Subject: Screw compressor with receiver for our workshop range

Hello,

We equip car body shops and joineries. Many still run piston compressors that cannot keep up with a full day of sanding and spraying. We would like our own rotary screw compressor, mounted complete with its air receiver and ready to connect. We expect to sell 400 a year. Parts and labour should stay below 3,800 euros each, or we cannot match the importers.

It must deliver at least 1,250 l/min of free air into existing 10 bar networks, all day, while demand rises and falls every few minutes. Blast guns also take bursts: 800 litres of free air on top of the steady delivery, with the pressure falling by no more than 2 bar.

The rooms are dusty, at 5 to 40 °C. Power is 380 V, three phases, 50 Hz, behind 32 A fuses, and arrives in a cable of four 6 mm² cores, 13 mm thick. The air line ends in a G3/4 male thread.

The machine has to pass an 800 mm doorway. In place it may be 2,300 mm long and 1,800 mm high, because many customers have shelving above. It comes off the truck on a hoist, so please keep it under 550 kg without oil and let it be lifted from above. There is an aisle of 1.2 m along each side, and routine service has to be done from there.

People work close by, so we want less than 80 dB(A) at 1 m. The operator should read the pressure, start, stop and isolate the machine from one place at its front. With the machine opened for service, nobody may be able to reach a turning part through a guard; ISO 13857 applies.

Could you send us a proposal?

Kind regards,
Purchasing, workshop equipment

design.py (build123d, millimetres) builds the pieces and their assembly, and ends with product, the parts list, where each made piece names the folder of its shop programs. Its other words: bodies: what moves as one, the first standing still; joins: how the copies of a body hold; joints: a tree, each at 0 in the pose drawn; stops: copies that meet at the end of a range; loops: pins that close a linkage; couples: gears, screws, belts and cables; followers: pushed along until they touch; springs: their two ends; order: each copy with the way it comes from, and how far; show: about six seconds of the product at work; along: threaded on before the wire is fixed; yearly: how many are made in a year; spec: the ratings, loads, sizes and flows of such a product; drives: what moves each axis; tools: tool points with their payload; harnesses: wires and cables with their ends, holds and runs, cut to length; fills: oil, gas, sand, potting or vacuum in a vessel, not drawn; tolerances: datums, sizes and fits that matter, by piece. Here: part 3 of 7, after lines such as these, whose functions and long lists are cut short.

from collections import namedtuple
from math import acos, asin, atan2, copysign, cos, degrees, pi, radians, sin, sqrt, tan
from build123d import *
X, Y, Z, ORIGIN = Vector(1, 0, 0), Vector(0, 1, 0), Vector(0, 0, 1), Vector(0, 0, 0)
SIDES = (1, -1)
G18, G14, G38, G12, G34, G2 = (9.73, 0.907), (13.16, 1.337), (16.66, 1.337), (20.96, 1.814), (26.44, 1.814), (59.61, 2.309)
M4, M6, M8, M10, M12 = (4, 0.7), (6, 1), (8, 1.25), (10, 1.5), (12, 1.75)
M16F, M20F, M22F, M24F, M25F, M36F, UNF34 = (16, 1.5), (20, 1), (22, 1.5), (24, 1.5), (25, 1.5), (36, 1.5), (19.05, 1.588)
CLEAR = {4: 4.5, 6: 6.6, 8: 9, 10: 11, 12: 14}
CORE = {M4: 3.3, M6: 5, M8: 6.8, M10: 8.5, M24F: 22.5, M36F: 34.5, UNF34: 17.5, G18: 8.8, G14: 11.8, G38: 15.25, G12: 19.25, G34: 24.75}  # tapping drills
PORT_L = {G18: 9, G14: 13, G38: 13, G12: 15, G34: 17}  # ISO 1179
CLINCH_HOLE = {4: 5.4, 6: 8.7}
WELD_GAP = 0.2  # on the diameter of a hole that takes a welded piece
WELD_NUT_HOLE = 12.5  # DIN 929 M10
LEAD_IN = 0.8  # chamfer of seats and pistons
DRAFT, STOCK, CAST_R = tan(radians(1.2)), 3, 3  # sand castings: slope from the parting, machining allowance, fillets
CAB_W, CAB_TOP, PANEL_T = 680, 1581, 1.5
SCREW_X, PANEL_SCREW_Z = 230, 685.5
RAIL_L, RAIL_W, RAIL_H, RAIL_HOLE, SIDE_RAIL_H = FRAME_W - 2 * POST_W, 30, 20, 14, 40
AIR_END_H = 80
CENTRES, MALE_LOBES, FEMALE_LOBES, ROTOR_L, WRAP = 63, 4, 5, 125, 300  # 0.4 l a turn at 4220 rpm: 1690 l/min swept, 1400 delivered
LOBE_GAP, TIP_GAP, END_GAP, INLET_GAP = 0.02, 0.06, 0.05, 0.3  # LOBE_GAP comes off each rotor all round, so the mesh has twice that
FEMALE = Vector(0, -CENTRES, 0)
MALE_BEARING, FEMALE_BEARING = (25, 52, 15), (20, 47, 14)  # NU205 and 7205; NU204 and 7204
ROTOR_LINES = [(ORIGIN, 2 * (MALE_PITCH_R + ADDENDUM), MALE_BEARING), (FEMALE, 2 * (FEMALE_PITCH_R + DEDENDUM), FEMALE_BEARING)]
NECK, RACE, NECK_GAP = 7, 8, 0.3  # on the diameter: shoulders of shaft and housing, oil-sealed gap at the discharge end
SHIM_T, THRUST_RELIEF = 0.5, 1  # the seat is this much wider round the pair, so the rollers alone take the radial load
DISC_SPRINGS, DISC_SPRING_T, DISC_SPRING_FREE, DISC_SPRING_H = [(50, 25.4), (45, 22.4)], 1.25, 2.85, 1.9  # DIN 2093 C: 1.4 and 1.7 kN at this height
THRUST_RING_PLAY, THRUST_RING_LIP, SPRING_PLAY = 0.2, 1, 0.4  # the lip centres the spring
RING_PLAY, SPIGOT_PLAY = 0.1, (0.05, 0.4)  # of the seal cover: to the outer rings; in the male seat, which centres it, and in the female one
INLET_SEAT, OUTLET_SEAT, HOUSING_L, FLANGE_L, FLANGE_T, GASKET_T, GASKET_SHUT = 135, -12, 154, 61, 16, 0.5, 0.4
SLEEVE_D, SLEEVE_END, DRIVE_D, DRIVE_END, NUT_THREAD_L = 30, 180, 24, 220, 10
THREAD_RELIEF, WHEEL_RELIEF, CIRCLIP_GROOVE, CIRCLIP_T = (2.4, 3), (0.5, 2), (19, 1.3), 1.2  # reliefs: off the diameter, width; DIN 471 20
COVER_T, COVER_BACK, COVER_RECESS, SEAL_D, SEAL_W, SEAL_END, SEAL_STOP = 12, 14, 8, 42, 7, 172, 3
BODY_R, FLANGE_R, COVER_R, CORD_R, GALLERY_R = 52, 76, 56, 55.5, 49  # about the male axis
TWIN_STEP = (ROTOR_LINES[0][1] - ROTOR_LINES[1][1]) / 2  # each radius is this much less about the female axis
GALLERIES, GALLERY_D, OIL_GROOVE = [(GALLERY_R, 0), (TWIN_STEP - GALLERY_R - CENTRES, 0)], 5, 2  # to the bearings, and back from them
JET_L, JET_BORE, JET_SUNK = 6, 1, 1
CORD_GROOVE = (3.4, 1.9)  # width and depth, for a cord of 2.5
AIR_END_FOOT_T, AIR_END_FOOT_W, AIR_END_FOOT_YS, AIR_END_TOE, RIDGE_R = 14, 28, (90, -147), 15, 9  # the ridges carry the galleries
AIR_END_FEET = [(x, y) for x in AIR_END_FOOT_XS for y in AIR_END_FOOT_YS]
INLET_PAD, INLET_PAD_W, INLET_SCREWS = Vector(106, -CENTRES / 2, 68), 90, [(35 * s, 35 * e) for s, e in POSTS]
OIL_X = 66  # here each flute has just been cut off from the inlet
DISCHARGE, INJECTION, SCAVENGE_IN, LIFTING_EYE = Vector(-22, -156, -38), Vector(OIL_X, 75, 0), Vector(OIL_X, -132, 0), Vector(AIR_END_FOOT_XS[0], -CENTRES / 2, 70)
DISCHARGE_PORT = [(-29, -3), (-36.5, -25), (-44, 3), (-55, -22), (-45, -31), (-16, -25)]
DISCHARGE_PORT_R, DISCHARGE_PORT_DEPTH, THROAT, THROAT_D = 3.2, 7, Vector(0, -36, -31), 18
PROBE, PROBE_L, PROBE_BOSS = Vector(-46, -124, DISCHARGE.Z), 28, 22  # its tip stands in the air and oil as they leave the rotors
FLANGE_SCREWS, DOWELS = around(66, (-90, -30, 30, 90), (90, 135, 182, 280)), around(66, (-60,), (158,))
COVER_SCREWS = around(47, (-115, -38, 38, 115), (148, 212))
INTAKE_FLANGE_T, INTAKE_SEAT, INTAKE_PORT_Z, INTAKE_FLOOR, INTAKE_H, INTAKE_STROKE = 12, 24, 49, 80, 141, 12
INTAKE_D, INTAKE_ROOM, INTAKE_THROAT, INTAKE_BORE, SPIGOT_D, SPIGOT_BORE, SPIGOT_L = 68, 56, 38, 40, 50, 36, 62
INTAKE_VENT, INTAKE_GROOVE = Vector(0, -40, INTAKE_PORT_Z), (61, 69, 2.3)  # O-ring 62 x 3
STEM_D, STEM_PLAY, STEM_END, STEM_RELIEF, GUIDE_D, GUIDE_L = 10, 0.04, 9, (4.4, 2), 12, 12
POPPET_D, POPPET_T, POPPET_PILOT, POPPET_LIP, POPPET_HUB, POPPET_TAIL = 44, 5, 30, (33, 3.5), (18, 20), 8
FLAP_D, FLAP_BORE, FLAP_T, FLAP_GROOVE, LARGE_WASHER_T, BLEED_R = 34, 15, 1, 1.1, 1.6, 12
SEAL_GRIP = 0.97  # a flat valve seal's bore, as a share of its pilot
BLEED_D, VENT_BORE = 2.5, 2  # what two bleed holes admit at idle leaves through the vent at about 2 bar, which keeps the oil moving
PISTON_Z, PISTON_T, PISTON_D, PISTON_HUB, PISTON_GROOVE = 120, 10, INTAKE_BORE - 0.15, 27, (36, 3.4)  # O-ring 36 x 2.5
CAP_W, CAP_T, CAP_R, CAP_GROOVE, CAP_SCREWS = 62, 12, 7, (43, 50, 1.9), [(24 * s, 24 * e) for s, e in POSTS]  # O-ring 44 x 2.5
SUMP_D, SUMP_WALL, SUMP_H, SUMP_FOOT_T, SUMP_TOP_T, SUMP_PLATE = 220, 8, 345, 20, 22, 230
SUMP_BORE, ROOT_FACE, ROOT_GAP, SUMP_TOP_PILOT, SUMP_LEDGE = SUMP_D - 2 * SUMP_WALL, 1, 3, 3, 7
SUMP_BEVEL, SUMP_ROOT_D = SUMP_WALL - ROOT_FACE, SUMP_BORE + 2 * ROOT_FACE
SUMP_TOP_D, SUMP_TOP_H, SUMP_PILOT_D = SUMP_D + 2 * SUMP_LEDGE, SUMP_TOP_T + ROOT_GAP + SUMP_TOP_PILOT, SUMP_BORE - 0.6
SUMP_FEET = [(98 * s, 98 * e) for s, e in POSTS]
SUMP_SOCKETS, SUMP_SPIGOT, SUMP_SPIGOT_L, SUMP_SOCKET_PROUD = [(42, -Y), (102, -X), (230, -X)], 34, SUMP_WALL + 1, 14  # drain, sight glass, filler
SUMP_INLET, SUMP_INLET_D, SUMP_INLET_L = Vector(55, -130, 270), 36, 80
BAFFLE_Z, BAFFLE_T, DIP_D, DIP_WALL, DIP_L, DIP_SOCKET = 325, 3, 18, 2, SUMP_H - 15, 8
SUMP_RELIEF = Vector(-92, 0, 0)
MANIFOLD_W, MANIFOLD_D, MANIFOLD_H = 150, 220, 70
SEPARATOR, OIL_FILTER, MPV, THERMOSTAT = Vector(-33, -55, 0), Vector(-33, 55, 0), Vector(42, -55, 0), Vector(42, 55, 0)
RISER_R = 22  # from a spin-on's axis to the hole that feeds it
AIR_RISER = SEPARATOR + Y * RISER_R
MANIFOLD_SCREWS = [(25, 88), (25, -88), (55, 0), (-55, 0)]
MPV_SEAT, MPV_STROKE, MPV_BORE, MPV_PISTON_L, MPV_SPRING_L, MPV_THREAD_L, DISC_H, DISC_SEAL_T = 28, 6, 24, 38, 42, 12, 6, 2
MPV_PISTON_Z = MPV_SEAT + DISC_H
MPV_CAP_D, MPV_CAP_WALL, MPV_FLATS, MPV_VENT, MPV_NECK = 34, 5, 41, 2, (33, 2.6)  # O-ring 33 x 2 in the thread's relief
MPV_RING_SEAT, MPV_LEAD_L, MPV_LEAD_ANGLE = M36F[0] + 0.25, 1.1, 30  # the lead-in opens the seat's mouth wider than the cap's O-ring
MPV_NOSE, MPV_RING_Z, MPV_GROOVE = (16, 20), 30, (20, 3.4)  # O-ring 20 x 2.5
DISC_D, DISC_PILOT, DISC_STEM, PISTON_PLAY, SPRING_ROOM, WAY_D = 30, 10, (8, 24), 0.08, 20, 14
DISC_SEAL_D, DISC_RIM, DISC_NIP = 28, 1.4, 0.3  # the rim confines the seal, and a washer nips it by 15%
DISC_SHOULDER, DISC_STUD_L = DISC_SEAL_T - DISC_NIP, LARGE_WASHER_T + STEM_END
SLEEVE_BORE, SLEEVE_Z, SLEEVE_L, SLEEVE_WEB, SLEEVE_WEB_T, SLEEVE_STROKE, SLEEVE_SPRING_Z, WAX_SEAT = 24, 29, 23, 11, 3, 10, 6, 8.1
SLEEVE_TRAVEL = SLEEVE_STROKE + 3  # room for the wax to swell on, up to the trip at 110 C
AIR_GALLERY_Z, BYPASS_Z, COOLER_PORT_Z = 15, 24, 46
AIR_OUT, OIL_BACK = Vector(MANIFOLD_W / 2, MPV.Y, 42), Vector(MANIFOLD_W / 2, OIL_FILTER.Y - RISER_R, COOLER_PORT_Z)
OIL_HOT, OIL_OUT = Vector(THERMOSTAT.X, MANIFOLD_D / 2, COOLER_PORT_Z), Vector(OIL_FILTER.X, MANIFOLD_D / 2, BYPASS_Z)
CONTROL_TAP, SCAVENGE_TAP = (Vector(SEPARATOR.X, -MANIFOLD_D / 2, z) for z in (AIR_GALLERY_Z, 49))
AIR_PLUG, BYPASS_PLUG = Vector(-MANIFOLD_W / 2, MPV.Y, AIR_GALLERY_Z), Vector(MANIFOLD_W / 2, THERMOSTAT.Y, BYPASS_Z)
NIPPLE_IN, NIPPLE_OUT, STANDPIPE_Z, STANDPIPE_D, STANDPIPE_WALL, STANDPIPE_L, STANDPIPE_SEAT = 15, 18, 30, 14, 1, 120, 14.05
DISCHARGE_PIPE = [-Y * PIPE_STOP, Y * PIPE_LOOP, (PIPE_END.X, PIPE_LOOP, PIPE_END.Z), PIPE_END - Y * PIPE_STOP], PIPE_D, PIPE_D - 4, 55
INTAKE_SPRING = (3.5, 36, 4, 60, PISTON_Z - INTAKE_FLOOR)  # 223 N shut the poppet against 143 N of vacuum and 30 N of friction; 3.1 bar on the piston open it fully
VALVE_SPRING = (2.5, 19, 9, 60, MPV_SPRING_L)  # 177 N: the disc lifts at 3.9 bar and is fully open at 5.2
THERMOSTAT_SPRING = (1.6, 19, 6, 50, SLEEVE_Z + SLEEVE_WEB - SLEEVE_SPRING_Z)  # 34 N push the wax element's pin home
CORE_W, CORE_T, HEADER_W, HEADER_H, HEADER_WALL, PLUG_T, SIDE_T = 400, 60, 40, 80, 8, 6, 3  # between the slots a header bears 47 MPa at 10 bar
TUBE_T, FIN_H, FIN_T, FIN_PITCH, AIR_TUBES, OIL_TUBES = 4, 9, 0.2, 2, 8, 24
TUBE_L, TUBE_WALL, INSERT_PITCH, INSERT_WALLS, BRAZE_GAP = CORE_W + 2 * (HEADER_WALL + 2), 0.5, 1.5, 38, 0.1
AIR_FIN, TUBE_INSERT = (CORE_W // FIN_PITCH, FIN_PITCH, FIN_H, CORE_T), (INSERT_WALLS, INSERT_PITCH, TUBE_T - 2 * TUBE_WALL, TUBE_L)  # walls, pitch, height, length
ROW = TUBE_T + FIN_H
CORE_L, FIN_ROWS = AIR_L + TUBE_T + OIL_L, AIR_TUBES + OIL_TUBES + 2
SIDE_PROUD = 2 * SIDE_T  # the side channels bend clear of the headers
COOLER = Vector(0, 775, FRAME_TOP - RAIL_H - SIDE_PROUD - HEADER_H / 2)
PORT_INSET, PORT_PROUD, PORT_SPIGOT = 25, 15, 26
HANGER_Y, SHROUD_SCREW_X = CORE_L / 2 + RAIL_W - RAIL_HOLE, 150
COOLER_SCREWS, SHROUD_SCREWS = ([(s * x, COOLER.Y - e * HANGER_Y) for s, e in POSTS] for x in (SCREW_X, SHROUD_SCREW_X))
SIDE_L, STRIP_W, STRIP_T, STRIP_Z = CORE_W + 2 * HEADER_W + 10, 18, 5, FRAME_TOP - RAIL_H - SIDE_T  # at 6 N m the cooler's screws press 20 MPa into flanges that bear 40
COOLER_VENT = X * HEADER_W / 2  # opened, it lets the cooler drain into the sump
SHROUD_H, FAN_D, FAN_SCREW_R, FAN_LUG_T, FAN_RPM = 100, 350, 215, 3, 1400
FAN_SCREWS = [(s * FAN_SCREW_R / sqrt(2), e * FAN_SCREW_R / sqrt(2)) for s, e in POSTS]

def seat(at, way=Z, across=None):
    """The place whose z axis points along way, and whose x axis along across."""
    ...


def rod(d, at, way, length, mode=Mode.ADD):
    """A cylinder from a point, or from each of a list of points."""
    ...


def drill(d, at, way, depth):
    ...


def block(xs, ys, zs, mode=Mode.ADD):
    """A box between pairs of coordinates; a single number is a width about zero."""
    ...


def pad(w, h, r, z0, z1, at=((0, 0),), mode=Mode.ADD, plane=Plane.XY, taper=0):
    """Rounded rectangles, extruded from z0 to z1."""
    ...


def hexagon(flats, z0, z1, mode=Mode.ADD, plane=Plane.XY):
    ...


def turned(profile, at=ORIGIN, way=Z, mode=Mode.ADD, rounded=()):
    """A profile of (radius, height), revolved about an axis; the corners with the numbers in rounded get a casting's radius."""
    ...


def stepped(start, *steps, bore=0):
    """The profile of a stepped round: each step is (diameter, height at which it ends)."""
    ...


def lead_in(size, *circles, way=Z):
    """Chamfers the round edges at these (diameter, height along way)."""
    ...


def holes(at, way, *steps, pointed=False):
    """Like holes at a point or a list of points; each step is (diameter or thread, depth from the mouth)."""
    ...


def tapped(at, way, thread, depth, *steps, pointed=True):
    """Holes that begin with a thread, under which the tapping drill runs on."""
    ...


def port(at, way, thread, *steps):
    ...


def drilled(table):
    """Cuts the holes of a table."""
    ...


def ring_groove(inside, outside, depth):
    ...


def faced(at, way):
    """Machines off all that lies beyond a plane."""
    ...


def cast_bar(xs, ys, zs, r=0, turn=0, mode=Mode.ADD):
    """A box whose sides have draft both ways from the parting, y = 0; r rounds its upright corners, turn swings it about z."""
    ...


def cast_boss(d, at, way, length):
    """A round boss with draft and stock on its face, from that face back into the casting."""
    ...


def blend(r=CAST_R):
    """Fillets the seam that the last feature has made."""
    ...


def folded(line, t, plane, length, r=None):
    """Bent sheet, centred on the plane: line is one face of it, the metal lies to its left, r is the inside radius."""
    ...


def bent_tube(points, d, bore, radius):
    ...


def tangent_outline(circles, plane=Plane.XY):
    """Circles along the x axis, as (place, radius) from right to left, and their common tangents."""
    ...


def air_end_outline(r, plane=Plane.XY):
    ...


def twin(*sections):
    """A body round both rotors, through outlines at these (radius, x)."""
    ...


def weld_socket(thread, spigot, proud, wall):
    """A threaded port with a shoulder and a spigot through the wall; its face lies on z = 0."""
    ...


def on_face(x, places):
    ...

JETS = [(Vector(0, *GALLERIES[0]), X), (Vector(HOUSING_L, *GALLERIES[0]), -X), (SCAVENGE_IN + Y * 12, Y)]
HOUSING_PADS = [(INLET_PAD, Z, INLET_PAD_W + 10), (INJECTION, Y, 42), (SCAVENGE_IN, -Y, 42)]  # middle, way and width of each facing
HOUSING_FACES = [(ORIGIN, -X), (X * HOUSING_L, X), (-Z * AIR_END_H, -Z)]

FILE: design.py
HOUSING_HOLES = {
    "flange screws": tapped(on_face(0, FLANGE_SCREWS), X, M8, 16),
    "dowels": holes(on_face(0, DOWELS), X, (6, 10), (5.8, 12), pointed=True),
    "cover screws": tapped(on_face(HOUSING_L, COVER_SCREWS), -X, M6, 14.5),
    "intake screws": tapped([INLET_PAD + p for p in INLET_SCREWS], -Z, M8, 15),
    "lifting eye": holes(LIFTING_EYE + Z * 5, -Z, (25, 5), (M8, 20), (CORE[M8], 23), pointed=True),
    "feet": holes([(x, y, AIR_END_FOOT_T - AIR_END_H + 6) for x, y in AIR_END_FEET], -Z, (22, 6), (CLEAR[10] + 1, AIR_END_FOOT_T + 6), pointed=True),
    "injection port": port(INJECTION, -Y, G12, (10, 27), (4, 35)),
    "scavenge port": port(SCAVENGE_IN, Y, G18, (M6, 21), (CORE[M6], 35)),
    **{f"oil feed {k}": holes(at, way, (M6, 9), (GALLERY_D, abs(at.X - OIL_X))) for k, (at, way) in enumerate(JETS[:2], 1)},
    **{f"oil return {k}": holes((at.X, *GALLERIES[1]), way, (GALLERY_D, abs(at.X - OIL_X))) for k, (at, way) in enumerate(JETS[:2], 1)},
}


def barrel_outline(r, x):
    """The air end's outline, drawn out to a ridge over each oil gallery."""
    feed, drain = ((y, RIDGE_R) for y, _ in GALLERIES)
    return tangent_outline([feed, (0, r), (FEMALE.Y, r - TWIN_STEP), drain], Plane.YZ.offset(x)).face()


def housing_foot(xs, leg_ys, flange_r=0):
    """A sole and its leg, between two stations; the foot at the discharge end is one wall with the flange."""
    toes, sole, instep = (AIR_END_FOOT_YS[1] - AIR_END_TOE, AIR_END_FOOT_YS[0] + AIR_END_TOE), -AIR_END_H - 2 * STOCK, AIR_END_FOOT_T - AIR_END_H + 5
    with BuildPart() as foot:
        with BuildSketch(Plane.YZ.offset(xs[0] - 0.5)) as section:
            Polygon(*[(y, z - s * DRAFT * abs(y)) for z, s in ((sole, -1), (instep, 1)) for y in (toes[1], 0, toes[0])[::s]], align=None)
            Polygon(*[(y, z) for z, s in ((-AIR_END_H, 1), (0, -1)) for y in leg_ys[::s]], align=None)
            if flange_r:
                add(air_end_outline(flange_r))
            fillet([corner for corner in section.vertices() if round(corner.X, 3) in (*leg_ys, *toes) and -AIR_END_H < corner.Y < -1], 2 * CAST_R)
        extrude(amount=xs[1] - xs[0] + 1)
        if flange_r:
            fillet(foot.edges().group_by(Axis.X)[-1], 2 * CAST_R - 1)
        cast_bar(xs, (toes[0] - 1, toes[1] + 1), (-2 * FLANGE_R, 2 * FLANGE_R), mode=Mode.INTERSECT)
    return foot.part


def housing_casting():
    """The outside as cast; the mould parts through the male axis, at y = 0."""
    collar, end = HOUSING_L - AIR_END_FOOT_W - 2 * CAST_R, HOUSING_L + 5 * STOCK
    with BuildPart() as casting:
        loft([barrel_outline(r, x) for r, x in ((BODY_R, 0), (BODY_R, collar - 12), (COVER_R, collar), (COVER_R, end))], ruled=True)
        cast_bar((INLET_PAD.X - INLET_PAD_W / 2 - 1, INLET_PAD.X + INLET_PAD_W / 2 + 1), (INLET_PAD.Y - INLET_PAD_W / 2, INLET_PAD.Y + INLET_PAD_W / 2), (30, INLET_PAD.Z + STOCK + 1), 10)
        blend()
        for d, at, way in ((33, INJECTION, -Y), (22, SCAVENGE_IN, Y)):
            cast_boss(d, at, way, 32)
            blend()
        add(housing_foot((-3 * STOCK, AIR_END_FOOT_W), (-CENTRES - 62, 68), FLANGE_R))
        blend()
        add(housing_foot((HOUSING_L - AIR_END_FOOT_W, HOUSING_L + 3 * STOCK), (-CENTRES - 34, 40)))
        blend()
        cast_bar((-2 * STOCK, HOUSING_L + 2 * STOCK), (-170, 110), (-100, 100), mode=Mode.INTERSECT)
    return casting.part


def housing_room():
    """What the core leaves open: the bores with their stock, the inlet, and the axial inlet port in the end wall."""
    bore_end, port_end = ROTOR_L - STOCK, ROTOR_L + 6.5
    with BuildPart() as room:
        with BuildSketch(Plane.YZ.offset(INLET_PAD.X)) as inlet_port:
            for at, d, _ in ROTOR_LINES:
                with Locations((at.Y, 0)):
                    Circle(d / 2 - STOCK + 1)
            for at, _, bearing in ROTOR_LINES:
                with Locations((at.Y, 0)):
                    Circle(bearing[1] / 2 + 1, mode=Mode.SUBTRACT)
            Polygon((0, 0), (-CENTRES, 0), (-CENTRES - 16, -45), (12, -45), align=None, mode=Mode.SUBTRACT)
            fillet([corner for corner in inlet_port.vertices() if corner.Y < -1 or abs(corner.Y) < 1 and -CENTRES < corner.X < 0], CAST_R)
        extrude(amount=port_end - INLET_PAD.X, dir=X)
        fillet(room.edges().group_by(Axis.X)[-1], CAST_R - 0.5)
        for at, d, (bore, outside, _) in ROTOR_LINES:
            turned(stepped(-3 * STOCK, (d - 2 * STOCK, bore_end), (bore + 2, INLET_SEAT + STOCK), (outside - 2 * STOCK, HOUSING_L + 3 * STOCK)), at, X, rounded=(2, 5))
        turned(stepped(-3 * STOCK, (SPIGOT_D, INLET_PAD.Z - 15)), INLET_PAD, -Z, rounded=[2])
    return room.part


def make_rotor_housing():
    with BuildPart() as housing:
        add(housing_casting())
        add(housing_room(), mode=Mode.SUBTRACT)
        for at, way in HOUSING_FACES:
            faced(at, way)
        for at, way, width in HOUSING_PADS:
            pad(width, width, 8, 0, 3 * STOCK, mode=Mode.SUBTRACT, plane=Plane(seat(at, way)))
        for at, d, (bore, outside, _) in ROTOR_LINES:
            turned(stepped(0, (d, ROTOR_L + INLET_GAP), (bore + NECK + 1, INLET_SEAT - 1), (outside - RACE, INLET_SEAT), (outside, HOUSING_L)), at, X, Mode.SUBTRACT)
            lead_in(LEAD_IN, (outside, HOUSING_L), way=X)
        drilled(HOUSING_HOLES)
    return housing.part


FLANGE_HOLES = {
    "flange screws": holes(on_face(-FLANGE_T - 5, FLANGE_SCREWS), X, (14, 5), (CLEAR[8], FLANGE_T + 5), pointed=True),
    "dowels": holes(on_face(-FLANGE_T - 2, DOWELS), X, (6.02, FLANGE_T + 2), pointed=True),
    "cover screws": tapped(on_face(-FLANGE_L, COVER_SCREWS), X, M6, 14.5),
    **{f"oil galleries, {side} side": holes(on_face(x, GALLERIES), way, (GALLERY_D, FLANGE_L / 2 + 1), pointed=True) for side, x, way in (("joint", 0, -X), ("cover", -FLANGE_L, X))},
    "probe port": holes(PROBE - X * STOCK, X, (PROBE_BOSS + 3, STOCK), (G14, STOCK + PORT_L[G14]), (CORE[G14], DISCHARGE.X - PROBE.X), pointed=True),
    "discharge port": port(DISCHARGE, Y, G34, (THROAT_D, THROAT.Y - DISCHARGE.Y + 6)),
    "discharge throat": holes(THROAT, -X, (THROAT_D, 6 - DISCHARGE.X), pointed=True),
}


def flange_casting():
    """The joint face, with its stock, lies on the parting."""
    front, back, end, boss_r = 3 * STOCK, -FLANGE_T - 2, -FLANGE_L - STOCK, 19
    with BuildPart() as casting:
        twin((FLANGE_R + DRAFT * (front - back), front), (FLANGE_R, back))
        fillet(casting.edges().group_by(Axis.X)[0], CAST_R)
        twin((COVER_R + DRAFT * (back - end), back), (COVER_R, end))
        fillet(casting.faces().filter_by(Plane.YZ).sort_by(Axis.X)[1].inner_wires()[0].edges(), CAST_R + 1)
        for y, r in ((DISCHARGE.Y - 2 * STOCK, boss_r), (-CENTRES - 16, boss_r), (-CENTRES + 2, 9)):
            with BuildSketch(Plane(seat((DISCHARGE.X, y, DISCHARGE.Z), Y))):
                with BuildLine():
                    flank = Polyline((0, -r), (front - DISCHARGE.X, -r - 1), (front - DISCHARGE.X, r + 1), (0, r))
                    TangentArc(flank @ 1, flank @ 0, tangent=flank % 1)
                make_face()
        loft(ruled=True)
        fillet(edges(Select.NEW).filter_by_position(Axis.X, end, 2 * STOCK), CAST_R - 0.5)
        cast_boss(PROBE_BOSS, PROBE, X, DISCHARGE.X - PROBE.X)
        blend()
        faced(X * STOCK, X)
        faced(DISCHARGE - Y * STOCK, Vector(-DRAFT, -1, 0).normalized())
    return casting.part


def make_discharge_flange():
    groove_w, groove_depth = CORD_GROOVE
    with BuildPart() as flange:
        add(flange_casting())
        for at, way in ((ORIGIN, X), (-X * FLANGE_L, -X), (DISCHARGE, -Y)):
            faced(at, way)
        with BuildSketch(Plane.YZ):
            add(air_end_outline(CORD_R + groove_w / 2))
            add(air_end_outline(CORD_R - groove_w / 2), mode=Mode.SUBTRACT)
        extrude(amount=groove_depth, dir=-X, mode=Mode.SUBTRACT)
        with BuildSketch(Plane.YZ) as outline:
            Polygon(*DISCHARGE_PORT, align=None)
            fillet(outline.vertices(), DISCHARGE_PORT_R)
        extrude(amount=DISCHARGE_PORT_DEPTH, dir=-X, mode=Mode.SUBTRACT)
        for at, _, (bore, outside, width) in ROTOR_LINES:
            turned(stepped(-FLANGE_L, (outside + THRUST_RELIEF, OUTLET_SEAT - width - SHIM_T), (outside, OUTLET_SEAT), (outside - RACE, OUTLET_SEAT + 1), (bore + NECK + NECK_GAP, 0)),
                   at, X, Mode.SUBTRACT)
            lead_in(LEAD_IN, (outside + THRUST_RELIEF, -FLANGE_L), way=X)
        drilled(FLANGE_HOLES)
    return flange.part


# Both covers have their joint face on x = 0 and their outside toward +x.
SEAL_FLOOR = SEAL_END - HOUSING_L - GASKET_T
SEAL_NOSE = SEAL_FLOOR + SEAL_STOP
SEAL_SPIGOTS = [HOUSING_L + GASKET_T - INLET_SEAT - width - RING_PLAY for *_, (_, _, width) in ROTOR_LINES]
SEAL_RECESSES, OUTLET_RECESSES = ([outside + step for *_, (_, outside, _) in ROTOR_LINES] for step in (-RACE, 2 * OIL_GROOVE))
THRUST_RINGS = [(outside + THRUST_RELIEF - THRUST_RING_PLAY, outside - RACE, FLANGE_L + GASKET_SHUT + COVER_RECESS - DISC_SPRING_H + OUTLET_SEAT - 3 * width - SHIM_T, spring + SPRING_PLAY)
                for (*_, (_, outside, width)), (spring, _) in zip(ROTOR_LINES, DISC_SPRINGS)]  # outside, bore, length, the spring's seat
COVER_HOLES = {"cover screws": holes(on_face(0, COVER_SCREWS), X, (CLEAR[6], COVER_BACK), pointed=True),
               "spot faces": holes(on_face(COVER_BACK, COVER_SCREWS), -X, (12, COVER_BACK - COVER_T))}


def cover_cores(recesses):
    """The recesses as cast, with the prints of their cores."""
    return [seat(at, X) * round_part([(0, -25), (r - 1.5, -25), (r, -3 * STOCK), (r, COVER_RECESS - STOCK), (0, COVER_RECESS - STOCK)], rounded=[3])
            for at, r in ((at, d / 2 - STOCK) for (at, *_), d in zip(ROTOR_LINES, recesses))]


def cover_casting(recesses, nose=0):
    """A plate with a crown over both bearings, or with a nose round the shaft and stock for two spigots."""
    back, spigot_r = COVER_BACK, FEMALE_BEARING[1] / 2 + TWIN_STEP + STOCK
    with BuildPart() as casting:
        twin((COVER_R + DRAFT * (back + STOCK), -STOCK), (COVER_R, back))
        fillet(casting.edges().group_by(Axis.X)[-1], 2)
        if nose:
            turned([(0, back), (30, back), (29, nose), (0, nose)], way=X)
        else:
            twin((32, back), (30, back + 4))
        fillet(casting.edges().group_by(Axis.X)[-1] + casting.faces().filter_by(Plane.YZ).sort_by(Axis.X)[1].inner_wires()[0].edges(), CAST_R)
        if nose:
            twin((spigot_r - 1, -max(SEAL_SPIGOTS) - STOCK), (spigot_r, -STOCK))
            fillet(casting.faces().filter_by(Plane.YZ).sort_by(Axis.X)[1].inner_wires()[0].edges(), CAST_R)
        add(cover_cores(recesses), mode=Mode.SUBTRACT)
    return casting.part


def bearing_cover(casting, recesses, spigots=()):
    """Recesses, a groove that leads the oil through both rooms and, at the drive end, spigots that keep the outer rings in place."""
    top = max(spigots, default=0)
    add(casting)
    faced(ORIGIN, -X)
    for (at, _, (_, outside, _)), spigot, play in zip(ROTOR_LINES, spigots, SPIGOT_PLAY):
        rod(outside - play, at, -X, spigot)
    for (at, *_), d in zip(ROTOR_LINES, recesses):
        drill(d, at - X * top, X, top + COVER_RECESS)
    with BuildSketch(Plane.YZ.offset(OIL_GROOVE)) as groove:
        SlotCenterPoint((sum(y for y, _ in GALLERIES) / 2, 0), GALLERIES[0], GALLERY_D)
    extrude(groove.sketch, OIL_GROOVE + top, dir=-X, mode=Mode.SUBTRACT)
    drilled(COVER_HOLES)


def make_outlet_cover():
    with BuildPart() as cover:
        bearing_cover(cover_casting(OUTLET_RECESSES), OUTLET_RECESSES)
    return cover.part


def thrust_ring_holes(outside):
    """They let the oil through from the cover's groove, however the ring is turned."""
    return {f"oil hole {k}": holes(way * -outside / 2 - Z * 4, way, (4, RACE), pointed=True) for k, way in enumerate((X, Y, -X, -Y), 1)}


def thrust_ring(outside, bore, length, spring_seat):
    """It reaches past the locknut from the disc spring, on z = 0, to the outer ring of the thrust pair."""
    with BuildPart() as ring:
        turned(stepped(-length, (outside, THRUST_RING_LIP), bore=bore))
        drill(spring_seat, ORIGIN, Z, THRUST_RING_LIP)
        drilled(thrust_ring_holes(outside))
    return ring.part


def make_male_thrust_ring():
    return thrust_ring(*THRUST_RINGS[0])


def make_female_thrust_ring():
    return thrust_ring(*THRUST_RINGS[1])


def make_seal_cover():
    """The seal is pressed in from the inside, so that the pressure holds it on its shoulder; the protection ring runs on the nose."""
    with BuildPart() as cover:
        bearing_cover(cover_casting(SEAL_RECESSES, SEAL_NOSE + STOCK), SEAL_RECESSES, SEAL_SPIGOTS)
        faced(X * SEAL_NOSE, X)
        turned(stepped(0, (SEAL_D, SEAL_FLOOR), (SLEEVE_D + 4, SEAL_NOSE)), way=X, mode=Mode.SUBTRACT)
        lead_in(LEAD_IN, (SEAL_D, COVER_RECESS), way=X)
    return cover.part


def make_cover_gasket():
    with BuildPart() as gasket:
        extrude(air_end_outline(COVER_R, Plane.YZ), GASKET_T, dir=X)
        for at, _, bearing in ROTOR_LINES:
            drill(bearing[1] + 2, at, X, GASKET_T)
        drill(CLEAR[6], on_face(0, COVER_SCREWS + GALLERIES), X, GASKET_T)
    return gasket.part


# Intake valve: a spring pulls the poppet shut by the washer on the stem; control air above the piston lowers the stem and lets it open.
# The poppet slides on the stem, so it is also the air end's non-return valve: 3 mbar of back flow lift it onto its seat.

INTAKE_HOLES = {
    "flange screws": holes([(x, y, INTAKE_FLANGE_T + 3) for x, y in INLET_SCREWS], -Z, (15, 3), (CLEAR[8], INTAKE_FLANGE_T + 3), pointed=True),
    "cap screws": holes([(x, y, INTAKE_H) for x, y in CAP_SCREWS], -Z, (M6, 15), (CORE[M6], 20), pointed=True),
    "stem guide": holes(Z * INTAKE_FLOOR, -Z, (GUIDE_D, GUIDE_L + 1), pointed=True),
    "sump vent": holes(INTAKE_VENT, Y, (G18, PORT_L[G18]), (CORE[G18], 16), pointed=True),
    "breather": holes((0, -INTAKE_BORE / 2 - 8, INTAKE_FLOOR + 16), Y, (3, 10), pointed=True),
}


def intake_casting():
    """The outside as cast; the mould parts through the spigot, at x = 0."""
    foot, head, barrel = INLET_PAD_W / 2, CAP_W / 2, INTAKE_BORE / 2 + 8
    with BuildPart() as casting:
        turned([(0, 5), (INTAKE_D / 2, 5), (INTAKE_D / 2, INTAKE_FLOOR), (barrel, INTAKE_FLOOR + 8), (barrel, INTAKE_H - 5), (0, INTAKE_H - 5)])
        cast_bar((-foot - 0.5, foot + 0.5), (-foot, foot), (-STOCK - 1, INTAKE_FLANGE_T + 2), 10, turn=90)
        cast_bar((-head - 0.5, head + 0.5), (-head, head), (INTAKE_H - 16, INTAKE_H + STOCK + 1), CAP_R, turn=90)
        fillet([e for e in casting.edges().filter_by(GeomType.ELLIPSE) if e.length > barrel], 2.5)
        turned([(0, 0), (SPIGOT_D / 2, 0), (SPIGOT_D / 2, SPIGOT_L - 3), (SPIGOT_D / 2 - 1.5, SPIGOT_L - 0.5), (SPIGOT_BORE / 2, SPIGOT_L), (0, SPIGOT_L)], Z * INTAKE_PORT_Z, Y)
        blend()
        cast_boss(20, INTAKE_VENT, Y, 16)
        blend()
    return casting.part


def intake_rooms():
    """What the two cores leave open: the way of the air, and the cylinder."""
    roof = INTAKE_FLOOR - GUIDE_L
    with BuildPart() as air_way:
        turned(stepped(-2 * STOCK, (INTAKE_ROOM - 4, INTAKE_SEAT - 2), (INTAKE_THROAT - 4, INTAKE_SEAT + 6), (INTAKE_ROOM - 2, roof)), rounded=(2, 5, 6))
        rod(SPIGOT_BORE, Z * INTAKE_PORT_Z, Y, SPIGOT_L)
    return air_way.part, round_part(stepped(INTAKE_FLOOR + 2, (INTAKE_BORE - 5, INTAKE_H + 2 * STOCK)), rounded=[1])


def make_intake_body():
    with BuildPart() as body:
        add(intake_casting())
        add(intake_rooms(), mode=Mode.SUBTRACT)
        faced(ORIGIN, -Z)
        faced(Z * INTAKE_H, Z)
        drill(25, INTAKE_VENT, -Y, STOCK)
        turned(stepped(0, (INTAKE_ROOM, INTAKE_SEAT), (INTAKE_THROAT, INTAKE_SEAT + 8)), mode=Mode.SUBTRACT)
        drill(INTAKE_BORE, Z * INTAKE_FLOOR, Z, INTAKE_H)
        lead_in(LEAD_IN, (INTAKE_BORE, INTAKE_H))
        ring_groove(*INTAKE_GROOVE)
        drilled(INTAKE_HOLES)
    return body.part


STEM_L = PISTON_Z - INTAKE_SEAT + DISC_SEAL_T + POPPET_TAIL
STEM_ENDS = [(0, -1, LARGE_WASHER_T + STEM_END), (STEM_L, 1, PISTON_T + STEM_END)]  # shoulder, way, length of the thread
BLEED_HOLES = holes([(s * BLEED_R, 0, POPPET_LIP[1]) for s in SIDES], -Z, (BLEED_D, POPPET_LIP[1] + POPPET_T + 1))


def make_poppet_stem():
    """Nuts draw the washer onto its lower shoulder, on z = 0, and the piston onto the upper one."""
    with BuildPart() as stem:
        rod(STEM_D - STEM_PLAY, ORIGIN, Z, STEM_L)
        for shoulder, s, length in STEM_ENDS:
            turned(stepped(0, STEM_RELIEF, (M6[0], length)), Z * shoulder, Z * s)
            lead_in(0.6, (M6[0], shoulder + s * length), (STEM_D - STEM_PLAY, shoulder))
    return stem.part


def make_intake_poppet():
    """Its seal is stretched over the lip, and lies on z = 0; the bleed holes admit the idling air, and their flap is stretched into the hub's groove."""
    hub_d, hub_l = POPPET_HUB
    with BuildPart() as poppet:
        turned(stepped(-POPPET_TAIL, (hub_d, -POPPET_T - FLAP_GROOVE), (FLAP_BORE, -POPPET_T), (POPPET_D, 0), (POPPET_PILOT, DISC_SEAL_T), POPPET_LIP, (hub_d, hub_l - POPPET_TAIL), bore=GUIDE_D))
        lead_in(2, (POPPET_D, -POPPET_T))
        drilled({"bleed holes": BLEED_HOLES})
    return poppet.part


def flat_ring(outside, bore, t):
    with BuildPart() as ring:
        turned(stepped(0, (outside, t), bore=bore))
    return ring.part


def make_poppet_seal():
    return flat_ring(POPPET_D, SEAL_GRIP * POPPET_PILOT, DISC_SEAL_T)


def make_bleed_flap():
    """Suction lifts its rim off the bleed holes; at a stop the back pressure shuts it, and no oil reaches the air filter."""
    return flat_ring(FLAP_D, FLAP_BORE, FLAP_T)


def make_intake_piston():
    """Its hub guides the spring, and meets the cylinder's floor at full stroke."""
    d, hub, (groove_d, groove_w) = PISTON_D, INTAKE_FLOOR + INTAKE_STROKE - PISTON_Z, PISTON_GROOVE
    with BuildPart() as piston:
        turned(stepped(hub, (PISTON_HUB, 0), (d, (PISTON_T - groove_w) / 2), (groove_d, (PISTON_T + groove_w) / 2), (d, PISTON_T), bore=CLEAR[6]))
        drill(STEM_D, ORIGIN, -Z, -hub)
        lead_in(LEAD_IN, (PISTON_HUB, hub), (d, 0), (d, PISTON_T))
    return piston.part


CAP_HOLES = {"cap screws": holes([(x, y, 0) for x, y in CAP_SCREWS], Z, (CLEAR[6], CAP_T), pointed=True), "solenoid port": holes(Z * CAP_T, -Z, (G18, CAP_T))}


def make_intake_cap():
    with BuildPart() as cap:
        pad(CAP_W, CAP_W, CAP_R, 0, CAP_T)
        ring_groove(*CAP_GROOVE)
        drilled(CAP_HOLES)
    return cap.part


# Sump

def make_sump_foot():
    """It is welded to the shell inside and outside, before the baffle goes in."""
    with BuildPart() as foot:
        pad(SUMP_PLATE, SUMP_PLATE, 15, 0, SUMP_FOOT_T)
        drill(CLEAR[10] + 1, [(x, y, 0) for x, y in SUMP_FEET], Z, SUMP_FOOT_T)
    return foot.part


def make_sump_shell():
    with BuildPart() as shell:
        turned(stepped(0, (SUMP_D, SUMP_H), bore=SUMP_BORE))
        lead_in(SUMP_BEVEL, (SUMP_D, 0), (SUMP_D, SUMP_H))
        for z, way in SUMP_SOCKETS:
            drill(SUMP_SPIGOT + WELD_GAP, Z * (z - SUMP_FOOT_T), way, SUMP_D)
        drill(SUMP_INLET_D + WELD_GAP, SUMP_INLET - Z * SUMP_FOOT_T, Y, -SUMP_INLET.Y)
    return shell.part

SUMP_TOP_HOLES = {
    "air and oil ways": holes([AIR_RISER, THERMOSTAT], -Z, (WAY_D, SUMP_TOP_H), pointed=True),
    "safety valve port": holes(SUMP_RELIEF, -Z, (G12, PORT_L[G12]), (CORE[G12], PORT_L[G12] + 3), (WAY_D, SUMP_TOP_H), pointed=True),  # it narrows above the seam's root
    "manifold screws": tapped([(x, y, 0) for x, y in MANIFOLD_SCREWS], -Z, M8, 13),
}
DIP_HOLE = holes(THERMOSTAT - Z * SUMP_TOP_H, Z, (DIP_D + 0.25, DIP_SOCKET), pointed=True)


def make_sump_top():
    """Its top lies on z = 0; a pilot centres it in the shell."""
    with BuildPart() as top:
        turned(stepped(-SUMP_TOP_H, (SUMP_PILOT_D, -SUMP_TOP_T - ROOT_GAP), (SUMP_ROOT_D, -SUMP_TOP_T), (SUMP_TOP_D, 0)))
        lead_in(1, (SUMP_TOP_D, 0))
        drilled({**SUMP_TOP_HOLES, "dip tube socket": DIP_HOLE})
    return top.part


def make_sump_baffle():
    """It makes the air turn once more: the way past it lies opposite the riser."""
    with BuildPart() as baffle:
        rod(SUMP_BORE - WELD_GAP, ORIGIN, Z, BAFFLE_T)
        block(SUMP_D, (82, SUMP_D), (0, BAFFLE_T), Mode.SUBTRACT)
        drill(DIP_D + 2, THERMOSTAT, Z, BAFFLE_T)
    return baffle.part


def make_sump_socket():
    return weld_socket(G34, SUMP_SPIGOT, SUMP_SOCKET_PROUD, SUMP_SPIGOT_L)


def make_sump_inlet():
    with BuildPart() as inlet:
        turned(stepped(-SUMP_INLET_L, (SUMP_INLET_D, 0), bore=CORE[G34]))
        drill(G34[0], ORIGIN, -Z, PORT_L[G34])
    return inlet.part


def make_dip_tube():
    return flat_ring(DIP_D, DIP_D - 2 * DIP_WALL, DIP_L)


def make_discharge_pipe():
    """Origin at the air end's port."""
    with BuildPart() as pipe:
        bent_tube(*DISCHARGE_PIPE)
    return pipe.part


# Manifold, with the minimum pressure valve and the thermostat

MANIFOLD_HOLES = {
    "O-ring seats": holes([AIR_RISER, THERMOSTAT], Z, (25, CORD_GROOVE[1])),  # O-rings 20 x 2.5
    "screws": holes(MANIFOLD_SCREWS, Z, (CLEAR[8], MANIFOLD_H), pointed=True),
    # air: riser, separator, gallery, minimum pressure valve, outlet
    "air riser": holes(AIR_RISER, Z, (WAY_D, MANIFOLD_H), pointed=True),
    "separator": holes(SEPARATOR + Z * MANIFOLD_H, -Z, (M24F, NIPPLE_IN), (CORE[M24F], 26), (STANDPIPE_SEAT, MANIFOLD_H - STANDPIPE_Z), (12, MANIFOLD_H - AIR_GALLERY_Z), pointed=True),
    "air gallery": port(AIR_PLUG, X, G38, (WAY_D, MPV.X - AIR_PLUG.X)),
    "valve room": holes(MPV + Z * MANIFOLD_H, -Z, (MPV_RING_SEAT, MPV_NECK[1]), (M36F, MPV_THREAD_L + 2), (CORE[M36F], MANIFOLD_H - MPV_SEAT),
                        (MPV_BORE, MANIFOLD_H - AIR_GALLERY_Z + 8)),  # the seat is as wide as the piston, so the receiver's pressure does not move the valve
    "air outlet": holes(AIR_OUT, -X, (G12, PORT_L[G12]), (CORE[G12], 24), pointed=True),
    "control and scavenge taps": port([CONTROL_TAP, SCAVENGE_TAP], Y, G18, (6, SEPARATOR.Y - CONTROL_TAP.Y)),
    # oil: thermostat, cooler ports, bypass, filter, outlet
    "oil riser": holes(THERMOSTAT, Z, (WAY_D, SLEEVE_SPRING_Z + 1), pointed=True),
    "thermostat": holes(THERMOSTAT + Z * MANIFOLD_H, -Z, (G34, 15), (CORE[G34], 18), (SLEEVE_BORE, MANIFOLD_H - SLEEVE_Z + SLEEVE_TRAVEL), (SPRING_ROOM, MANIFOLD_H - SLEEVE_SPRING_Z)),
    "to the cooler": port(OIL_HOT, -Y, G12, (SLEEVE_STROKE, OIL_HOT.Y - THERMOSTAT.Y)),
    "from the cooler": port(OIL_BACK, -X, G12, (12, OIL_BACK.X - OIL_FILTER.X)),
    "bypass": port(BYPASS_PLUG, -X, G14, (SLEEVE_STROKE, BYPASS_PLUG.X - OIL_FILTER.X - RISER_R)),
    "bypass to the filter": holes(OIL_FILTER + (RISER_R, 0, MANIFOLD_H), -Z, (12, MANIFOLD_H - BYPASS_Z + 6), pointed=True),
    "cooler to the filter": holes(OIL_FILTER + (0, -RISER_R, MANIFOLD_H), -Z, (12, MANIFOLD_H - COOLER_PORT_Z + 7), pointed=True),
    "filter": tapped(OIL_FILTER + Z * MANIFOLD_H, -Z, UNF34, NIPPLE_IN, (12, MANIFOLD_H - BYPASS_Z + 6)),
    "oil outlet": port(OIL_OUT, -Y, G12, (SLEEVE_STROKE, OIL_OUT.Y - OIL_FILTER.Y)),
}


def make_manifold():
    seat_r, flare = MPV_RING_SEAT / 2, MPV_LEAD_L * tan(radians(MPV_LEAD_ANGLE))
    with BuildPart() as manifold:
        block(MANIFOLD_W, MANIFOLD_D, (0, MANIFOLD_H))
        drilled(MANIFOLD_HOLES)
        turned([(0, 0), (seat_r + flare, 0), (seat_r, MPV_LEAD_L), (0, MPV_LEAD_L)], MPV + Z * MANIFOLD_H, -Z, Mode.SUBTRACT)
    return manifold.part


def make_standpipe():
    """Dry air leaves through it; separated oil collects round it and runs to the scavenge tap."""
    with BuildPart() as pipe:
        turned(stepped(0, (STANDPIPE_D, STANDPIPE_L), bore=STANDPIPE_D - 2 * STANDPIPE_WALL))
        lead_in(STANDPIPE_WALL / 2, (STANDPIPE_D, 0), (STANDPIPE_D, STANDPIPE_L))
    return pipe.part


MPV_CAP_STEP, MPV_CAP_ROOF = (MPV_PISTON_Z + MPV_PISTON_L - MANIFOLD_H + rise for rise in (MPV_STROKE, MPV_SPRING_L))


def make_valve_cap():
    """Its shoulder lies on z = 0; the step in its bore ends the piston's stroke, and the spring's room is vented."""
    top = MPV_CAP_ROOF + MPV_CAP_WALL
    with BuildPart() as cap:
        turned(stepped(-MPV_THREAD_L, (M36F[0], -MPV_NECK[1]), (MPV_NECK[0], 0), (MPV_CAP_D, top)))
        hexagon(MPV_FLATS, 0, MPV_THREAD_L)
        turned(stepped(-MPV_THREAD_L, (MPV_BORE, MPV_CAP_STEP), (SPRING_ROOM, MPV_CAP_ROOF), (MPV_VENT, top)), mode=Mode.SUBTRACT)
        lead_in(LEAD_IN, (M36F[0], -MPV_THREAD_L), (MPV_BORE, -MPV_THREAD_L), (MPV_CAP_D, top))
    return cap.part


def make_valve_piston():
    """The check disc's stem runs in its nose."""
    d, (nose_d, nose_l), (groove_d, groove_w) = MPV_BORE - PISTON_PLAY, MPV_NOSE, MPV_GROOVE
    with BuildPart() as piston:
        turned(stepped(0, MPV_NOSE, (d, MPV_RING_Z - groove_w / 2), (groove_d, MPV_RING_Z + groove_w / 2), (d, MPV_PISTON_L)))
        lead_in(LEAD_IN, (nose_d, 0), (d, nose_l), (d, MPV_PISTON_L))
        drilled({"guide": holes(ORIGIN, Z, DISC_STEM, pointed=True)})
    return piston.part


def make_check_disc():
    """The floor of its seal's pocket lies on z = 0; a locknut on the stud draws the washer onto the pilot."""
    stem = DISC_STEM[0] - PISTON_PLAY, DISC_STEM[1]
    with BuildPart() as disc:
        turned(stepped(-DISC_SHOULDER, (DISC_PILOT, -DISC_RIM), (DISC_D, DISC_H - DISC_SEAL_T), stem))
        ring_groove(DISC_PILOT, DISC_SEAL_D, -DISC_RIM)
        turned(stepped(0, STEM_RELIEF, (M6[0], DISC_STUD_L)), -Z * DISC_SHOULDER, -Z)
        lead_in(LEAD_IN, stem, (M6[0], -DISC_SHOULDER - DISC_STUD_L))
    return disc.part


def make_check_seal():
    return flat_ring(DISC_SEAL_D, SEAL_GRIP * DISC_PILOT, DISC_SEAL_T)


SLEEVE_HOLES = holes([Vector(7.4, 0, SLEEVE_WEB).rotate(Axis.Z, 60 * k) for k in range(6)], Z, (4, SLEEVE_WEB_T + 1))


def make_thermostat_sleeve():
    """Cold, it covers the cooler port; hot, the bypass. The spring keeps its web against the wax element's collar."""
    d = SLEEVE_BORE - PISTON_PLAY
    with BuildPart() as sleeve:
        rod(d, ORIGIN, Z, SLEEVE_L)
        lead_in(0.5, (d, 0), (d, SLEEVE_L))
        turned(stepped(0, (SPRING_ROOM, SLEEVE_WEB), (WAX_SEAT, SLEEVE_WEB + SLEEVE_WEB_T), (SPRING_ROOM, SLEEVE_L)), mode=Mode.SUBTRACT)
        drilled({"oil ways": SLEEVE_HOLES})
    return sleeve.part


# Cooler and fan shroud

def make_cooler_tube():
    """A flat oval tube; each end stands through its header's wall."""
    with BuildPart() as tube:
        with BuildSketch(Plane.YZ):
            SlotOverall(CORE_T, TUBE_T, rotation=90)
            SlotOverall(CORE_T - 2 * TUBE_WALL, TUBE_T - 2 * TUBE_WALL, rotation=90, mode=Mode.SUBTRACT)
        extrude(amount=TUBE_L / 2, both=True)
    return tube.part


def folded_fin(walls, pitch, height, length):
    """Folded strip: walls at x = 0, pitch and so on, crests alternately on top and below."""
    half, upper, lower = FIN_T / 2, [], []
    for k in range(walls):
        x, way = k * pitch, 1 if k % 2 == 0 else -1
        upper += [(x - way * half, z) for z in (FIN_T if 0 < k < walls - 1 else 0, height)[::way]]
        lower += [(x + way * half, z) for z in (0, height - FIN_T)[::way]]
    with BuildPart() as fin:
        with BuildSketch(Plane.XZ):
            Polygon(*lower, *upper[::-1], align=None)
        extrude(amount=length, dir=Y)
    return fin.part


def make_cooler_fin():
    return folded_fin(*AIR_FIN)


def make_tube_insert():
    """Brazed into a tube, it takes the heat from oil or air and ties the flat sides together against the pressure."""
    return folded_fin(*TUBE_INSERT)


OIL_HEADER_HOLES = {"vent": holes(COOLER_VENT, -X, (G18, HEADER_WALL))}


def header(tubes, table):
    """A box section with a slot for each tube toward -x and a port underneath."""
    length = tubes * ROW + FIN_H
    with BuildPart() as box:
        block(HEADER_W, length, HEADER_H)
        block(HEADER_W - 2 * HEADER_WALL, length, HEADER_H - 2 * HEADER_WALL, Mode.SUBTRACT)
        with BuildSketch(Plane.YZ):
            with GridLocations(ROW, 0, tubes, 1):
                SlotOverall(CORE_T + BRAZE_GAP, TUBE_T + BRAZE_GAP, rotation=90)
        extrude(amount=-HEADER_W, mode=Mode.SUBTRACT)
        drill(PORT_SPIGOT + BRAZE_GAP, (0, PORT_INSET - length / 2, -HEADER_H / 2), Z, HEADER_WALL + 0.5)
        drilled(table)
    return box.part


def make_air_header():
    return header(AIR_TUBES, {})


def make_oil_header():
    return header(OIL_TUBES, OIL_HEADER_HOLES)


def make_header_plug():
    """One is brazed into each end of a header."""
    with BuildPart() as plug:
        block(HEADER_W - 2 * HEADER_WALL - BRAZE_GAP, PLUG_T, HEADER_H - 2 * HEADER_WALL - BRAZE_GAP)
    return plug.part


def make_cooler_divider():
    """It parts the air side from the oil side and joins the inner ends of all four headers."""
    with BuildPart() as divider:
        block(CORE_W + 2 * HEADER_W, TUBE_T, HEADER_H)
    return divider.part


def make_cooler_side():
    """A channel whose web, on y = 0, carries the outer ends of two headers."""
    half, hole_y = HEADER_H / 2 + SIDE_PROUD, HANGER_Y - CORE_L / 2
    with BuildPart() as side:
        folded([(RAIL_W, half), (0, half), (0, -half), (RAIL_W, -half)], SIDE_T, Plane.YZ, SIDE_L)
        drill(CLEAR[6] + 1, [(s * SCREW_X, hole_y, 0) for s in SIDES], Z, HEADER_H)
        drill(CLINCH_HOLE[6], [(s * SHROUD_SCREW_X, hole_y, 0) for s in SIDES], -Z, HEADER_H)
    return side.part


def make_backing_strip():
    """It spreads the force of the cooler's screws under a flange that brazing has left soft; its top lies on z = 0."""
    with BuildPart() as strip:
        pad(SIDE_L, STRIP_W, 3, -STRIP_T, 0)
        drill(CLEAR[6], [(s * SCREW_X, 0, 0) for s in SIDES], -Z, STRIP_T)
    return strip.part


def make_cooler_port():
    return weld_socket(G12, PORT_SPIGOT, PORT_PROUD, HEADER_WALL)


def make_fan_shroud():
    """Its underside lies on z = 0."""
    half, wing, relief = CORE_L / 2, CORE_L / 2 + RAIL_W, 4 * PANEL_T
    top = SHROUD_H - SIDE_PROUD - PANEL_T
    with BuildPart() as shroud:
        folded([(-wing, top), (-half, top), (-half, 0), (half, 0), (half, top), (wing, top)], PANEL_T, Plane.YZ, CORE_W - relief)
        folded([(-CORE_W / 2, SHROUD_H - 1), (-CORE_W / 2, 0), (CORE_W / 2, 0), (CORE_W / 2, SHROUD_H - 1)], PANEL_T, Plane.XZ, CORE_L - relief)
        drill(FAN_D + 10, ORIGIN, Z, PANEL_T)
        drill(CLINCH_HOLE[6], [(x, y, 0) for x, y in FAN_SCREWS], Z, PANEL_T)
        drill(CLEAR[6] + 1, [(x, y - COOLER.Y, top) for x, y in SHROUD_SCREWS], Z, PANEL_T)
    return shroud.part



def coil_spring(wire, outside, *lengths):
    return flat_ring(outside, outside - 2 * wire, lengths[-1])


def make_intake_spring():
    return coil_spring(*INTAKE_SPRING)


def make_valve_spring():
    return coil_spring(*VALVE_SPRING)


def make_thermostat_spring():
    return coil_spring(*THERMOSTAT_SPRING)


# Bought: fasteners, seals and bearings

def socket_screw(d, length):
    head, key = {4: (7, 3), 6: (10, 5), 8: (13, 6), 10: (16, 8)}[d]
    with BuildPart() as screw:
        turned(stepped(-length, (d, 0), (head, d)))
        hexagon(key, 0.45 * d, d, Mode.SUBTRACT)
    return screw.part


def button_screw(length):
    with BuildPart() as screw:
        turned([(0, -length), (3, -length), (3, 0), (5.25, 0), (5.25, 0.5), (4.7, 1.4), (3.6, 2.5), (2.4, 3.3), (0, 3.3)])
        hexagon(4, 1.3, 3.3, Mode.SUBTRACT)
    return screw.part


def tapping_screw(length):
    with BuildPart() as screw:
        turned([(0, -length), (0.3, -length), (1.45, 2.3 - length), (1.45, 0), (2.75, 0), (2.75, 1.4), (1.8, 2.4), (0, 2.4)])
    return screw.part


def grub_screw(d, length):
    with BuildPart() as screw:
        rod(d, ORIGIN, -Z, length)
        hexagon(d / 2, -5, 0, Mode.SUBTRACT)
    return screw.part


def hex_bolt(d, length):
    flats, head = {6: (10, 4), 10: (16, 6.4), 12: (18, 7.5)}[d]
    with BuildPart() as bolt:
        rod(d, ORIGIN, -Z, length)
        hexagon(flats, 0, head)
    return bolt.part


def hex_nut(d, flats, height):
    with BuildPart() as nut:
        hexagon(flats, 0, height)
        drill(d, ORIGIN, Z, height)
    return nut.part


def make_weld_nut():
    with BuildPart() as nut:
        add(hex_nut(M10[0], 17, 8))
        turned(stepped(-1.1, (WELD_NUT_HOLE - WELD_GAP / 2, 0), bore=M10[0]))
    return nut.part


def make_wing_nut():
    with BuildPart() as nut:
        turned([(0, 0), (6, 0), (4.8, 7.8), (0, 7.8)])
        with BuildSketch(Plane.XZ):
            Polygon((4, 2), (15, 11), (14, 15.6), (10, 15.6), (4, 7), align=None)
            mirror(about=Plane.YZ)
        extrude(amount=1.2, both=True)
        drill(M6[0], ORIGIN, Z, 8)
    return nut.part


def clinch_nut(d):
    body, height = {4: (7.9, 2), 6: (11, 4)}[d]
    return round_part(stepped(-0.9, (CLINCH_HOLE[d], 0), (body, height), bore=d))


def round_part(profile, rounded=()):
    with BuildPart() as part:
        turned(profile, rounded=rounded)
    return part.part


def shaft_key(width, height, length):
    with BuildPart() as key:
        with BuildSketch():
            SlotOverall(length, width)
        extrude(amount=height)
    return key.part


def o_ring(bore, cord):
    with BuildPart() as ring:
        Torus((bore + cord) / 2, cord / 2)
    return ring.part


def make_flange_o_ring():
    with BuildPart() as ring:
        with BuildSketch(Plane.XZ):
            with Locations((CORD_R, 0)):
                Circle(1.25)
        sweep(path=air_end_outline(CORD_R).face().outer_wire())
    return ring.part


def inner_ring(bearing):
    bore, _, width = bearing
    return flat_ring(bore + RACE, bore, width)


def outer_ring(bearing):
    """With its rollers or balls and their cage."""
    bore, outside, width = bearing
    cage, race, rim = (bore + RACE) / 2 + 0.02, (outside - RACE) / 2, outside / 2
    return round_part([(cage, 1.5), (race, 1.5), (race, 0), (rim, 0), (rim, width), (race, width), (race, width - 1.5), (cage, width - 1.5)])


def shim(bearing):
    return flat_ring(bearing[1] - 0.2, bearing[1] - 10, SHIM_T)


def spacer(bearing):
    return flat_ring(bearing[0] + RACE, bearing[0] + 0.1, SHIM_T)


def disc_spring(outside, bore):
    """At its fitted height; the outer edge bears on z = 0."""
    return round_part([(bore / 2, DISC_SPRING_H - DISC_SPRING_T), (outside / 2 - 0.5, 0), (outside / 2, 0), (outside / 2, DISC_SPRING_T), (bore / 2 + 0.5, DISC_SPRING_H), (bore / 2, DISC_SPRING_H)])


def shaft_nut(d, outside, width):
    with BuildPart() as nut:
        turned([(d / 2, 0), (d / 2 + 3.5, 0), (outside / 2, 1.5), (outside / 2, width), (d / 2, width)])
        with PolarLocations(outside / 2, 4):
            Box(4, 5, 3 * width, mode=Mode.SUBTRACT)
    return nut.part


def make_circlip():
    bore = CIRCLIP_GROOVE[0] / 2
    with BuildPart() as clip:
        with BuildSketch():
            with Locations((0, -0.5)):
                Circle(bore + 2.1)
            with Locations((0, bore + 1.5)):
                RectangleRounded(10, 5, 1.5)
            Circle(bore, mode=Mode.SUBTRACT)
            Rectangle(1.5, 2 * bore, align=(Align.CENTER, Align.MIN), mode=Mode.SUBTRACT)
            with Locations(*[(s * 2.8, bore + 1.8) for s in SIDES]):
                Circle(1, mode=Mode.SUBTRACT)
        extrude(amount=CIRCLIP_T)
    return clip.part


def make_oil_jet():
    with BuildPart() as jet:
        turned(stepped(0, (M6[0], JET_L), bore=JET_BORE))
        hexagon(3, 0, 3, Mode.SUBTRACT)
    return jet.part


def make_eye_bolt():
    with BuildPart() as bolt:
        turned([(0, -13), (4, -13), (4, 0), (10, 0), (10, 2), (7, 6), (0, 6)])
        with Locations(seat(Z * 18, X)):
            Torus(14, 3.9)
    return bolt.part
